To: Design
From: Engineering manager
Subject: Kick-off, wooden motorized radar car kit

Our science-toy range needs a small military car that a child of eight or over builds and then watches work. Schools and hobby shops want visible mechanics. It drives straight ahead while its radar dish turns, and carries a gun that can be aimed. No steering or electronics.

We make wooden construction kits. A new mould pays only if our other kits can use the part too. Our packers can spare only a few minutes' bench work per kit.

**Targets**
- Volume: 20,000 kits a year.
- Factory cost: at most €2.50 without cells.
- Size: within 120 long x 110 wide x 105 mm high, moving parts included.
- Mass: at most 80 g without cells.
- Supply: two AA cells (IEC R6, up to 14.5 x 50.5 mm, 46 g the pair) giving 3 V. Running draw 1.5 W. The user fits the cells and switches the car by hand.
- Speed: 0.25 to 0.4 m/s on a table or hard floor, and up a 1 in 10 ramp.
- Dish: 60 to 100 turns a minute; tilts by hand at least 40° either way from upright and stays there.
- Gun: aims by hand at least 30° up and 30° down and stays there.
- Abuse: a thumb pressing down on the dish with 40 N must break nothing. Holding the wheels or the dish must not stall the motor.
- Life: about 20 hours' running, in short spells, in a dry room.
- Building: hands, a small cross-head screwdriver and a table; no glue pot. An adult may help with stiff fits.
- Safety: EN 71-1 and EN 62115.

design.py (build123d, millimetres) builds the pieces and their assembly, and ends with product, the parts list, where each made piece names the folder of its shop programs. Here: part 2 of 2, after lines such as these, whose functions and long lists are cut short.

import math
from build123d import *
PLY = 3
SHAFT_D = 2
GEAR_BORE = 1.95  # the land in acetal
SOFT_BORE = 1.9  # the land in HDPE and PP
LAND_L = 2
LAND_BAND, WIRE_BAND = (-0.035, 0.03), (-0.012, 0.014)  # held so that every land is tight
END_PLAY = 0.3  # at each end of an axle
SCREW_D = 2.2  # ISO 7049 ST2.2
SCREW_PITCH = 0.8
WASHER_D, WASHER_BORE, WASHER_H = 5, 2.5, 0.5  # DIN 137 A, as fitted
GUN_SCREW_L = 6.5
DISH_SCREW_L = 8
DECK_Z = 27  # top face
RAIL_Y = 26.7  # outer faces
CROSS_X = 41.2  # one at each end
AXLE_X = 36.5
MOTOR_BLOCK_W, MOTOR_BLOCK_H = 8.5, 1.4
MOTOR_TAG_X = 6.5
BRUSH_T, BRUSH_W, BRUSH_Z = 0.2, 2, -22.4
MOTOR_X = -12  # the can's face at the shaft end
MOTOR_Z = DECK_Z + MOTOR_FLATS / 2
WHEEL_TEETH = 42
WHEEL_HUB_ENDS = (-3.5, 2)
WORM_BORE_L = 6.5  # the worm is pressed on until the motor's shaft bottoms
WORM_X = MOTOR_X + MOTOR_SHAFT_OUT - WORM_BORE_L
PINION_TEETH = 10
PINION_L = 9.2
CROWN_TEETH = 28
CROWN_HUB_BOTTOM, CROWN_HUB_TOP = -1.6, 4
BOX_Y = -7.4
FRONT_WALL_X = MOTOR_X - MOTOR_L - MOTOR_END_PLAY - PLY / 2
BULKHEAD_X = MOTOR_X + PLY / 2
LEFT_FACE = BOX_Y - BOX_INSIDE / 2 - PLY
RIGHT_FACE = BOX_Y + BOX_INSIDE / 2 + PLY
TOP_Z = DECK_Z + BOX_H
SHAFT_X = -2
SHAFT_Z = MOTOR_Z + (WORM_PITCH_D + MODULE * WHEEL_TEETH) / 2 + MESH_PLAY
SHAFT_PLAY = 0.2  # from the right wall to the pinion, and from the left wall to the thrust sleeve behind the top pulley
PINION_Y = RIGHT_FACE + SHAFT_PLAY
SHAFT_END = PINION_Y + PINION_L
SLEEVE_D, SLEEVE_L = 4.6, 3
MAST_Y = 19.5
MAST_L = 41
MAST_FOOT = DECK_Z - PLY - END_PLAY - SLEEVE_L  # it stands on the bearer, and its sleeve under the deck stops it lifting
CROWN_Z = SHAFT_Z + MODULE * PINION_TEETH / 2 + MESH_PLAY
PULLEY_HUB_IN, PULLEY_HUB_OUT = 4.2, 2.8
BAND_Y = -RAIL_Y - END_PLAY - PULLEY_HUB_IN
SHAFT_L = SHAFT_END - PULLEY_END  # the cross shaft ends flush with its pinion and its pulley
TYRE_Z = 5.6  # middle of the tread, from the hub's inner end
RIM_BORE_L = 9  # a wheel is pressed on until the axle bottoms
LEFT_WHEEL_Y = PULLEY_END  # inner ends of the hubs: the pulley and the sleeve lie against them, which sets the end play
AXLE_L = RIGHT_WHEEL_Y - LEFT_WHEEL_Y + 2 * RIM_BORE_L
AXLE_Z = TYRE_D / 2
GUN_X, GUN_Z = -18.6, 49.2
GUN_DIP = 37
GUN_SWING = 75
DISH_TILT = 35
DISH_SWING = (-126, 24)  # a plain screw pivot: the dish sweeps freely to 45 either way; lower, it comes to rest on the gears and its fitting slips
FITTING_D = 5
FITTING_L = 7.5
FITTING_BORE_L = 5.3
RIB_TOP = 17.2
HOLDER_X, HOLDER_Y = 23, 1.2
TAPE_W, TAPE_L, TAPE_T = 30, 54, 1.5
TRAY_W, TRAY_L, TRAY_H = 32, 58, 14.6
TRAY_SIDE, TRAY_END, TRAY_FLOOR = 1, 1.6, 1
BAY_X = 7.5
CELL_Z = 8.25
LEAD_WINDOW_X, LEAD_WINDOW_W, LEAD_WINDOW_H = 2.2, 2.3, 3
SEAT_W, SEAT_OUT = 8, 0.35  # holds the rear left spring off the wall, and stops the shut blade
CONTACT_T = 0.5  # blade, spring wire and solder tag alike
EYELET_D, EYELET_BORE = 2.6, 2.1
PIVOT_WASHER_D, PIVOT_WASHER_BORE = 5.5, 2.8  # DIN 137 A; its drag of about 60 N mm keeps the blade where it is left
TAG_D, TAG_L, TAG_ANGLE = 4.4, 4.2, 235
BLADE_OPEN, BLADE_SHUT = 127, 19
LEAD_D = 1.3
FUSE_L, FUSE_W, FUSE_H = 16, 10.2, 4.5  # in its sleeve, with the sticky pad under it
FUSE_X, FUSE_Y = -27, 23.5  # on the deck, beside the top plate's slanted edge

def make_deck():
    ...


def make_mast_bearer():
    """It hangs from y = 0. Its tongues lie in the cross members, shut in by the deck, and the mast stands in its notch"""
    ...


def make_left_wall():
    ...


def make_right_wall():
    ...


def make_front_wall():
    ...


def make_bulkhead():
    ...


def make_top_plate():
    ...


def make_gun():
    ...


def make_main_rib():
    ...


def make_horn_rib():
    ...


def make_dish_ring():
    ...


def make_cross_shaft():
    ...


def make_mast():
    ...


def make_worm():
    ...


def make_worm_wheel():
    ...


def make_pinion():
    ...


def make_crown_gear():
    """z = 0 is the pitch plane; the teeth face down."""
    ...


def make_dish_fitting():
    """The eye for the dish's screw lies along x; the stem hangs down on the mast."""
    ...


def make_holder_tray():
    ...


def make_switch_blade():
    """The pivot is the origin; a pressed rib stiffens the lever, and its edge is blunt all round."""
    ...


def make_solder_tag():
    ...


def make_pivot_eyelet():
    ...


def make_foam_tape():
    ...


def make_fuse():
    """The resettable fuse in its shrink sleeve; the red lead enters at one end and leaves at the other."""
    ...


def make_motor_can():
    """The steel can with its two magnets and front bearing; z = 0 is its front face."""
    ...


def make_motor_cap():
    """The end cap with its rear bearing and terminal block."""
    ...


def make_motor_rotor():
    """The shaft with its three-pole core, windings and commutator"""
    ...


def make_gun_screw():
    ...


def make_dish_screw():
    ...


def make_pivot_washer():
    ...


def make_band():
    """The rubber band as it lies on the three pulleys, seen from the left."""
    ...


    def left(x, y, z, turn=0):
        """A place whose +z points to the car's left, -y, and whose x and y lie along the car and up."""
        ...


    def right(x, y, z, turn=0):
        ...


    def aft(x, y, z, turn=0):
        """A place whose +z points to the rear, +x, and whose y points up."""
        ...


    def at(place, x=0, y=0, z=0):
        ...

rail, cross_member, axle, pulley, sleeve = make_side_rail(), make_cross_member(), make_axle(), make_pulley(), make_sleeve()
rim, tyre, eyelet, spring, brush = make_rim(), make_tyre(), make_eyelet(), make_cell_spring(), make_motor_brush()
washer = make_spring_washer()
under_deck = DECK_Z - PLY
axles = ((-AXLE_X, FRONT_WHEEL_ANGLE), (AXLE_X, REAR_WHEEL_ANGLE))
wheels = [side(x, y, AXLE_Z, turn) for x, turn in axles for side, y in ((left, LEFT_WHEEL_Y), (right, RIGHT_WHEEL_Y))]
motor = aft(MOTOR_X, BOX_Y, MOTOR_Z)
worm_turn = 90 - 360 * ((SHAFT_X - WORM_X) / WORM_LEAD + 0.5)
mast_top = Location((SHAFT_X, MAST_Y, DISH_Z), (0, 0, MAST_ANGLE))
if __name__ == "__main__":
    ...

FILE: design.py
    dish = mast_top * Rot(DISH_TILT, 0, 0) * Pos(-(FITTING_D + PLY) / 2, 0, 0)
    gun_lug, dish_lug = left(GUN_X, LEFT_FACE, GUN_Z, GUN_DIP), dish * Location((-PLY / 2, 0, 0), (0, -90, 0))
    holder = Pos(HOLDER_X, HOLDER_Y, DECK_Z + TAPE_T)
    end = TRAY_L / 2 - TRAY_END
    pivot, left_minus = holder * right(-BAY_X, -end, CELL_Z), holder * right(BAY_X, SEAT_OUT - end, CELL_Z)
    right_minus, right_plus = (holder * left(x, end, CELL_Z) for x in (-BAY_X, BAY_X))

    assembly = Compound(children=[
        Pos(0, 0, under_deck) * make_deck(),  # Deck-1
        *[left(0, y, under_deck) * rail for y in (PLY - RAIL_Y, RAIL_Y)],  # Side rail
        *[aft(x - PLY / 2, 0, under_deck) * cross_member for x in (-CROSS_X, CROSS_X)],  # Cross member
        left(0, MAST_Y + PLY / 2, under_deck) * make_mast_bearer(),  # Mast bearer-1
        left(0, LEFT_FACE + PLY, DECK_Z) * make_left_wall(),  # Left wall-1
        left(0, RIGHT_FACE, DECK_Z) * make_right_wall(),  # Right wall-1
        aft(FRONT_WALL_X - PLY / 2, BOX_Y, MOTOR_Z) * make_front_wall(),  # Front wall-1
        aft(BULKHEAD_X - PLY / 2, BOX_Y, MOTOR_Z) * make_bulkhead(),  # Bulkhead-1
        Pos(0, 0, TOP_Z) * make_top_plate(),  # Top plate-1
        left(GUN_X, LEFT_FACE + 2 * PLY, GUN_Z, GUN_DIP) * make_gun(),  # Gun-1
        gun_lug * Pos(0, 0, WASHER_H) * make_gun_screw(),  # Gun screw-1
        motor * make_motor_can(),  # Motor can-1
        motor * make_motor_cap(),  # Motor cap-1
        *[motor * Location((0, 0, BRUSH_Z), (0, turn, 0)) * brush for turn in (0, 180)],  # Motor brush
        motor * make_motor_rotor(),  # Motor rotor-1
        aft(WORM_X, BOX_Y, MOTOR_Z, worm_turn) * make_worm(),  # Worm-1
        left(SHAFT_X, SHAFT_END, SHAFT_Z) * make_cross_shaft(),  # Cross shaft-1
        left(SHAFT_X, BOX_Y, SHAFT_Z) * make_worm_wheel(),  # Worm wheel-1
        right(SHAFT_X, PINION_Y, SHAFT_Z, 90) * make_pinion(),  # Pinion-1
        *[left(x, BAND_Y, z) * pulley for x, z in ((SHAFT_X, SHAFT_Z), (-AXLE_X, AXLE_Z), (AXLE_X, AXLE_Z))],  # Pulley
        left(0, BAND_Y, 0) * make_band(),  # Band-1
        *[right(x, LEFT_WHEEL_Y - RIM_BORE_L, AXLE_Z) * axle for x, _ in axles],  # Axle
        *[right(x, RAIL_Y + END_PLAY, AXLE_Z) * sleeve for x, _ in axles],  # Sleeve
        *[place * rim for place in wheels],  # Rim
        *[place * Pos(0, 0, TYRE_Z) * tyre for place in wheels],  # Tyre
        Pos(SHAFT_X, MAST_Y, MAST_FOOT) * make_mast(),  # Mast-1
        Pos(SHAFT_X, MAST_Y, MAST_FOOT) * sleeve,  # Sleeve-3
        left(SHAFT_X, LEFT_FACE - SHAFT_PLAY, SHAFT_Z) * sleeve,  # Sleeve-4
        Pos(SHAFT_X, MAST_Y, CROWN_Z) * make_crown_gear(),  # Crown gear-1
        mast_top * make_dish_fitting(),  # Dish fitting-1
        dish * aft(-PLY / 2, 0, 0) * make_main_rib(),  # Main rib-1
        dish * left(0, PLY / 2, 0) * make_horn_rib(),  # Horn rib-1
        dish * Pos(0, 0, RIB_TOP) * make_dish_ring(),  # Dish ring-1
        dish_lug * Pos(0, 0, WASHER_H) * make_dish_screw(),  # Dish screw-1
        *[place * washer for place in (gun_lug, dish_lug)],  # Spring washer
        Pos(HOLDER_X, HOLDER_Y, DECK_Z) * make_foam_tape(),  # Foam tape-1
        holder * make_holder_tray(),  # Holder tray-1
        pivot * Rot(0, 0, -BLADE_OPEN) * make_switch_blade(),  # Switch blade-1
        *[place * Rot(0, 0, 180 - BLADE_SHUT) * spring for place in (left_minus, right_minus)],  # Cell spring
        right_plus * Rot(0, 0, TAG_ANGLE) * make_solder_tag(),  # Solder tag-1
        *[place * eyelet for place in (left_minus, right_minus, right_plus)],  # Eyelet
        pivot * Pos(0, 0, CONTACT_T) * make_pivot_washer(),  # Pivot washer-1
        pivot * make_pivot_eyelet(),  # Pivot eyelet-1
        Pos(FUSE_X, FUSE_Y, DECK_Z) * make_fuse(),  # Fuse-1
    ])

    def made(name, material, finish, **more):
        return {name: {"folder": name.lower().replace(" ", "_"), "material": material, "finish": finish, **more}}

    def bought_screw(length):
        return {"bought": f"self-tapping pan head screw ST{SCREW_D} x {length}, cross recess, blunt end", "material": "steel", "finish": "nickel", "grams": 0.3,
                "threads": [{"male": True, "d": SCREW_D, "pitch": -SCREW_PITCH, "from": [0, 0, 0], "to": [0, 0, -length]}]}

    def bought_washer(outside, bore):
        return {"bought": f"curved spring washer DIN 137 A, {bore} x {outside} x 0.3", "material": "spring steel", "finish": "nickel", "grams": 0.04}

    def bought_eyelet(length):
        return {"bought": f"brass eyelet rivet {EYELET_D} x {length}", "material": "brass C260", "finish": "brass", "grams": 0.08, "set": True}

    def held(band, z, d):
        return {"features": [{"at": [d / 2, 0, z], "size": list(band)}]}

    def put(names, way, travel):
        return {"put": names, "from": way, "travel": travel}

    UP, DOWN, LEFT, RIGHT, FRONT, REAR = [0, 0, 1], [0, 0, -1], [0, -1, 0], [0, 1, 0], [-1, 0, 0], [1, 0, 0]
    dish_axis, dish_up, screw_side = list(Plane(dish).x_dir), list(Plane(dish).z_dir), list(Plane(dish_lug).z_dir)
    motor_name = "DC motor 130, brushed, 3 V 0.5 A, 9500 rpm, 0.82 mN m"
    plywood = ("Deck", "Side rail", "Cross member", "Mast bearer", "Left wall", "Right wall", "Front wall", "Bulkhead", "Top plate",
               "Gun", "Main rib", "Horn rib", "Dish ring")
    tag_x, tag_y, tag_z = MOTOR_X + BRUSH_Z, MOTOR_TAG_X - LEAD_D / 2, TOP_Z + MOTOR_BLOCK_H / 2 + BRUSH_T + LEAD_D / 4
    window_z = DECK_Z + TAPE_T + TRAY_FLOOR + LEAD_WINDOW_H / 2
    window_y = HOLDER_Y + TRAY_L / 2
    mast_turn = 360 * WHEEL_TEETH * CROWN_TEETH / PINION_TEETH  # degrees of the motor for one sweep of the dish

    product = {
        "name": "Wooden motorized radar car kit (toy)",
        "yearly": 20000,
        "pieces": {
            **{name: piece for one in plywood for name, piece in made(one, "plywood", "plywood").items()},
            **made("Worm", "acetal (POM)", "white plastic"),
            **made("Worm wheel", "acetal (POM)", "white plastic"),
            **made("Pinion", "acetal (POM)", "#ff9420 plastic"),
            **made("Crown gear", "acetal (POM)", "white plastic"),
            **made("Pulley", "acetal (POM)", "#ff5a22 plastic"),
            **made("Sleeve", "HDPE", "#ff9420 plastic"),
            **made("Dish fitting", "HDPE", "#ff9420 plastic"),
            **made("Rim", "PP", "#dcdee2 plastic", inside="black plastic"),  # a black moulding with silver foil on its face
            **made("Tyre", "TPE", "black rubber"),
            **made("Holder tray", "ABS", "black plastic"),
            **made("Switch blade", "steel DC01", "nickel"),
            **made("Axle", "steel C45", "nickel"),
            **made("Cross shaft", "steel C45", "nickel"),
            **made("Mast", "steel C45", "nickel"),
            "Motor can": {"bought": motor_name, "material": "steel", "finish": "zinc steel", "grams": 10},
            "Motor cap": {"bought": motor_name, "material": "PA6", "finish": "#c0282e plastic", "grams": 1.5},
            "Motor brush": {"bought": motor_name, "material": "phosphor bronze", "finish": "copper", "grams": 0.05},
            "Motor rotor": {"bought": motor_name, "material": "steel", "finish": "steel", "grams": 5.5},
            "Band": {"bought": "rubber band 1.5 x 1.5, 45 across", "material": "rubber NR", "finish": "#d9b83c rubber", "grams": 0.3},
            "Gun screw": bought_screw(GUN_SCREW_L),
            "Dish screw": bought_screw(DISH_SCREW_L),
            "Spring washer": bought_washer(WASHER_D, WASHER_BORE),
            "Pivot washer": bought_washer(PIVOT_WASHER_D, PIVOT_WASHER_BORE),
            "Cell spring": {"bought": "conical AA battery contact spring, nickel-plated wire 0.5", "material": "spring steel", "finish": "nickel",
                            "grams": 0.13, "flexible": True},
            "Solder tag": {"bought": "solder tag 2.6, tinned brass", "material": "brass C260", "finish": "tin", "grams": 0.05},
            "Eyelet": bought_eyelet(3.5),
            "Pivot eyelet": bought_eyelet(4),
            "Foam tape": {"bought": f"double-sided adhesive foam tape {TAPE_W} x {TAPE_L} x {TAPE_T}", "material": "foam", "finish": "black foam", "grams": 0.2},
            "Fuse": {"bought": "resettable fuse (PTC), holds 0.65 A, trips at 1.3 A, at most 0.9 ohm, sleeved in the red lead, with sticky pad",
                     "material": "PVC", "finish": "black plastic", "grams": 0.5},  # the sleeve, which the pad sticks to; on a polyethylene one it would let go
        },
        "bodies": {
            "frame": ["Deck-1"],
            "rotor": ["Motor rotor-1", "Worm-1"],
            "cross shaft": ["Cross shaft-1", "Worm wheel-1", "Pinion-1", "Pulley-1", "Sleeve-4"],
            "front axle": ["Axle-1", "Pulley-2", "Sleeve-1", "Rim-1", "Rim-2", "Tyre-1", "Tyre-2"],
            "rear axle": ["Axle-2", "Pulley-3", "Sleeve-2", "Rim-3", "Rim-4", "Tyre-3", "Tyre-4"],
            "mast": ["Mast-1", "Crown gear-1", "Sleeve-3", "Dish fitting-1", "Dish screw-1", "Spring washer-2"],
            "dish": ["Main rib-1", "Horn rib-1", "Dish ring-1"],
            "gun": ["Gun-1", "Gun screw-1", "Spring washer-1"],
            "blade": ["Switch blade-1"],
        },
        "joins": [
            *[[f"Side rail-{k}", other, "press"] for k in (1, 2) for other in ("Deck-1", "Cross member-1", "Cross member-2")],
            *[[wall, other, "press"] for wall in ("Left wall-1", "Right wall-1") for other in ("Deck-1", "Front wall-1", "Bulkhead-1", "Top plate-1")],
            ["Main rib-1", "Dish ring-1", "press"], ["Horn rib-1", "Dish ring-1", "press"],
            ["Worm-1", "Motor rotor-1", "press"],
            *[[hub, "Cross shaft-1", "press"] for hub in ("Worm wheel-1", "Pinion-1", "Pulley-1", "Sleeve-4")],
            *[[hub, "Axle-1", "press"] for hub in ("Pulley-2", "Sleeve-1", "Rim-1", "Rim-2")],
            *[[hub, "Axle-2", "press"] for hub in ("Pulley-3", "Sleeve-2", "Rim-3", "Rim-4")],
            *[[f"Tyre-{k}", f"Rim-{k}", "press"] for k in (1, 2, 3, 4)],
            *[[hub, "Mast-1", "press"] for hub in ("Crown gear-1", "Sleeve-3", "Dish fitting-1")],
            ["Foam tape-1", "Deck-1", "glue"], ["Foam tape-1", "Holder tray-1", "glue"],
            ["Fuse-1", "Deck-1", "glue"],
            *[[rivet, "Holder tray-1", "stake"] for rivet in ("Eyelet-1", "Eyelet-2", "Eyelet-3", "Pivot eyelet-1")],
            ["Eyelet-1", "Cell spring-1", "stake"], ["Eyelet-2", "Cell spring-2", "stake"], ["Eyelet-3", "Solder tag-1", "stake"],
        ],
        "joints": [
            {"name": "motor", "type": "hinge", "on": "frame", "moves": "rotor", "at": at(motor), "axis": FRONT},
            {"name": "cross shaft", "type": "hinge", "on": "frame", "moves": "cross shaft", "at": [SHAFT_X, BOX_Y, SHAFT_Z], "axis": LEFT},
            {"name": "front axle", "type": "hinge", "on": "frame", "moves": "front axle", "at": [-AXLE_X, 0, AXLE_Z], "axis": LEFT},
            {"name": "rear axle", "type": "hinge", "on": "frame", "moves": "rear axle", "at": [AXLE_X, 0, AXLE_Z], "axis": LEFT},
            {"name": "radar mast", "type": "hinge", "on": "frame", "moves": "mast", "at": [SHAFT_X, MAST_Y, TOP_Z], "axis": UP},
            {"name": "dish tilt", "type": "hinge", "on": "mast", "moves": "dish", "at": at(dish), "axis": dish_axis, "range": list(DISH_SWING),
             "holds_by": ["Main rib-1", "Dish fitting-1"]},
            {"name": "gun", "type": "hinge", "on": "frame", "moves": "gun", "at": [GUN_X, LEFT_FACE + PLY, GUN_Z], "axis": RIGHT,
             "range": [0, GUN_SWING], "holds_by": ["Gun-1", "Left wall-1"]},
            {"name": "switch", "type": "hinge", "on": "frame", "moves": "blade", "at": at(pivot), "axis": RIGHT,
             "range": [0, BLADE_OPEN - BLADE_SHUT], "holds_by": ["Pivot washer-1", "Switch blade-1"]},
        ],
        "stops": [
            {"joint": "gun", "at": 0, "between": ["Gun-1", "Front wall-1"]},
            {"joint": "gun", "at": GUN_SWING, "between": ["Gun-1", "Top plate-1"]},
            {"joint": "switch", "at": 0, "between": ["Switch blade-1", "Holder tray-1"]},
            {"joint": "switch", "at": BLADE_OPEN - BLADE_SHUT, "between": ["Switch blade-1", "Holder tray-1"]},
        ],
        "couples": [
            {"follows": "cross shaft", "drive": "motor", "ratio": 1 / WHEEL_TEETH, "between": ["Worm wheel-1", "Worm-1"]},
            {"follows": "radar mast", "drive": "cross shaft", "ratio": -PINION_TEETH / CROWN_TEETH, "between": ["Crown gear-1", "Pinion-1"]},
            {"follows": "front axle", "drive": "cross shaft", "between": ["Pulley-2", "Pulley-1"], "belt": "Band-1"},
            {"follows": "rear axle", "drive": "cross shaft", "between": ["Pulley-3", "Pulley-1"], "belt": "Band-1"},
        ],
        "bends": [["Cell spring-1", "Switch blade-1"]],  # the shut blade lifts the spring's base coil by 0.15, against the rear cell's 4 to 6 N
        "rolls": {"along": FRONT, "driven_by": "rear axle",
                  "wheels": [["front axle", "Tyre-1"], ["front axle", "Tyre-2"], ["rear axle", "Tyre-3"], ["rear axle", "Tyre-4"]]},
        "drives": [{"joint": "motor", "by": ["Motor can-1", "Motor rotor-1"], "rated": 0.00082, "peak": 0.0035, "speed": 57000}],
        "carries": [{"on": ["Holder tray-1"], "newtons": 0.46}],  # its two cells
        # Supply: 3 V from two alkaline AA cells in series, which the user fits and which are left out here
        # The motor takes 0.5 A running. Fuse-1, in the red lead, carries 0.65 A and trips surely at 1.3 A. Held wheels slip
        # the band, and a held dish slips on the mast, so the motor runs on at about 0.9 A, which may not trip the fuse.
        # The blade links the front cell's plus (Pivot eyelet-1) to the rear cell's minus (Cell spring-1), and lifting it stops the car.
        # The motor has no driver. To drive the car forward it turns clockwise, seen from the worm, which is against its marked sense:
        # the red lead runs from Solder tag-1 to the tag marked minus (Motor brush-1, on the mast's side), the black one from
        # Cell spring-2 to the tag marked plus (Motor brush-2, on the gun's side).
        "cables": [
            {"d": LEAD_D, "finish": "red plastic", "through": [
                ["frame", at(right_plus * Rot(0, 0, TAG_ANGLE), TAG_L - 0.4, 0, 1), [-0.5, -0.4, -0.8]],
                ["frame", [HOLDER_X + LEAD_WINDOW_X, window_y - 1, window_z], RIGHT],
                ["frame", [17, 35, DECK_Z + 2.5], FRONT],
                ["frame", [0, 31.5, DECK_Z + 3.5], [-1, -0.35, 0.2]],
                ["frame", [FUSE_X + FUSE_L / 2 - 0.3, FUSE_Y, DECK_Z + FUSE_H / 2], FRONT]]},
            {"d": LEAD_D, "finish": "red plastic", "through": [
                ["frame", [FUSE_X - FUSE_L / 2 + 0.3, FUSE_Y, DECK_Z + FUSE_H / 2], FRONT],
                ["frame", [-43, 17, DECK_Z + 7], [0, -1, 0.7]],
                ["frame", [-36, 7, TOP_Z + 1.6], [0.2, -1, 0.2]],
                ["frame", [tag_x, BOX_Y + tag_y, tag_z], [-0.3, -1, -0.6]]]},
            {"d": LEAD_D, "finish": "black plastic", "through": [
                ["frame", at(right_minus, 2, -2.2, 0.8), [0.5, -0.4, -0.8]],
                ["frame", [HOLDER_X - LEAD_WINDOW_X, window_y - 1, window_z], RIGHT],
                ["frame", [14, 33, DECK_Z + 3.8], FRONT],
                ["frame", [0, 29, DECK_Z + 6], [-1, -0.4, 0.3]],
                ["frame", [-17, 18, DECK_Z + 10.5], [-1, -0.7, 0.3]],
                ["frame", [-28.2, 7, TOP_Z + 1.1], [-0.3, -1, 0.3]],
                ["frame", [-30.5, -6, TOP_Z + 1.9], LEFT],
                ["frame", [tag_x, BOX_Y - tag_y, tag_z], [-1, -0.6, -0.2]]]},
        ],
        "order": [
            {"group": "chassis", "steps": [
                {"put": ["Side rail-1"]}, put(["Cross member-1", "Cross member-2"], RIGHT, 10), put(["Side rail-2"], RIGHT, 10),
                put(["Mast bearer-1"], UP, 15)]},
            {"put": ["@chassis"]},
            {"group": "cross shaft", "steps": [{"put": ["Cross shaft-1"]}, put(["Worm wheel-1"], LEFT, 35)]},  # on the bench, its short hub 24.6 from the end
            {"group": "motor box", "steps": [
                {"put": ["Motor can-1", "Motor cap-1", "Motor brush-1", "Motor brush-2", "Motor rotor-1"]}, put(["Worm-1"], REAR, 15), put(["Bulkhead-1"], REAR, 20),
                put(["Front wall-1"], FRONT, 10), put(["@cross shaft"], UP, 15), put(["Left wall-1"], LEFT, 20), put(["Right wall-1"], RIGHT, 20),
                # Each of these is pressed on with the shaft's other end standing on the bench; the sleeve stops on a slip of card
                put(["Pinion-1"], RIGHT, 12), put(["Sleeve-4"], LEFT, 15), put(["Pulley-1"], LEFT, 12)]},
            {"group": "mast", "steps": [{"put": ["Mast-1"]}, put(["Sleeve-3"], DOWN, 8)]},  # flush with the mast's foot
            {"group": "deck", "steps": [
                {"put": ["Deck-1"]}, put(["@motor box"], UP, 10), put(["Top plate-1"], UP, 25), put(["@mast"], DOWN, 40),
                # The crown gear is pressed on with the mast's foot standing on the bench, never on the bearer, until the teeth mesh
                # with a little play; meanwhile a slip of card between sleeve and deck keeps the mast's end play
                put(["Crown gear-1"], UP, 20)]},
            put(["@deck"], UP, 10),
            *[{"group": f"wheel {k}", "steps": [{"put": [f"Rim-{k}"]}, put([f"Tyre-{k}"], back, 12)]} for k, back in enumerate((RIGHT, LEFT, RIGHT, LEFT), 1)],
            *[step for k in (1, 2) for step in (
                {"group": f"axle {k}", "steps": [{"put": [f"Axle-{k}"]}, put([f"Pulley-{k + 1}"], LEFT, 20), put([f"@wheel {2 * k - 1}"], LEFT, 12)]},
                put([f"@axle {k}"], LEFT, 70), put([f"Sleeve-{k}"], RIGHT, 15), put([f"@wheel {2 * k}"], RIGHT, 12))],
            {"put": ["Band-1"], "in_place": "wound"},  # a closed band, stretched by half over the three pulleys
            {"group": "holder", "steps": [
                {"put": ["Holder tray-1"]}, put(["Switch blade-1", "Cell spring-1"], RIGHT, 5), put(["Cell spring-2", "Solder tag-1"], LEFT, 5),
                put(["Pivot washer-1"], RIGHT, 5), put(["Pivot eyelet-1", "Eyelet-1"], RIGHT, 14), put(["Eyelet-2", "Eyelet-3"], LEFT, 14),
                put(["Foam tape-1"], DOWN, 5)]},
            {"put": ["@holder"], "path": [[0, 0, 1], [10, 0, 0], [0, 0, 30]]},
            put(["Fuse-1"], UP, 20),
            put(["Gun-1"], UP, 15),
            put(["Spring washer-1"], LEFT, 5),
            put(["Gun screw-1"], LEFT, 10),
            {"group": "dish", "steps": [
                {"put": ["Main rib-1"]}, put(["Horn rib-1"], dish_up, 20), put(["Dish ring-1"], dish_up, 12),
                put(["Dish fitting-1"], dish_axis, 8), put(["Spring washer-2"], screw_side, 5), put(["Dish screw-1"], screw_side, 10)]},
            put(["@dish"], UP, 10),
        ],
        "show": [
            {"move": {"gun": 50}, "seconds": 0.8},
            {"move": {"switch": BLADE_OPEN - BLADE_SHUT}, "seconds": 0.6},
            {"move": {"motor": mast_turn}, "seconds": 4, "steady": True},
            {"move": {"switch": 0}, "seconds": 0.6},
            {"move": {"dish tilt": -45}, "seconds": 0.6},
        ],
        "tolerances": {
            **{name: held(LAND_BAND, end - LAND_L / 2, GEAR_BORE) for name, end in (
                ("Worm", WORM_BORE_L), ("Worm wheel", WHEEL_HUB_ENDS[1]), ("Pinion", PINION_L), ("Crown gear", CROWN_HUB_TOP), ("Pulley", PULLEY_HUB_OUT))},
            **{name: held(LAND_BAND, end - LAND_L / 2, SOFT_BORE) for name, end in (
                ("Sleeve", SLEEVE_L), ("Rim", RIM_BORE_L), ("Dish fitting", FITTING_BORE_L - FITTING_L))},
            **{name: held(WIRE_BAND, length / 2, SHAFT_D) for name, length in (("Axle", AXLE_L), ("Cross shaft", SHAFT_L), ("Mast", MAST_L))},
        },
        "spec": {"size": [107, 88, 95], "grams": 70, "volts": 3, "watts": 1.5, "use": "toy",  # size and mass, without cells, are estimates
                 "loads": [{"on": "Dish fitting-1", "newtons": 40, "way": DOWN}]},  # a thumb that presses the dish on to the mast
    }
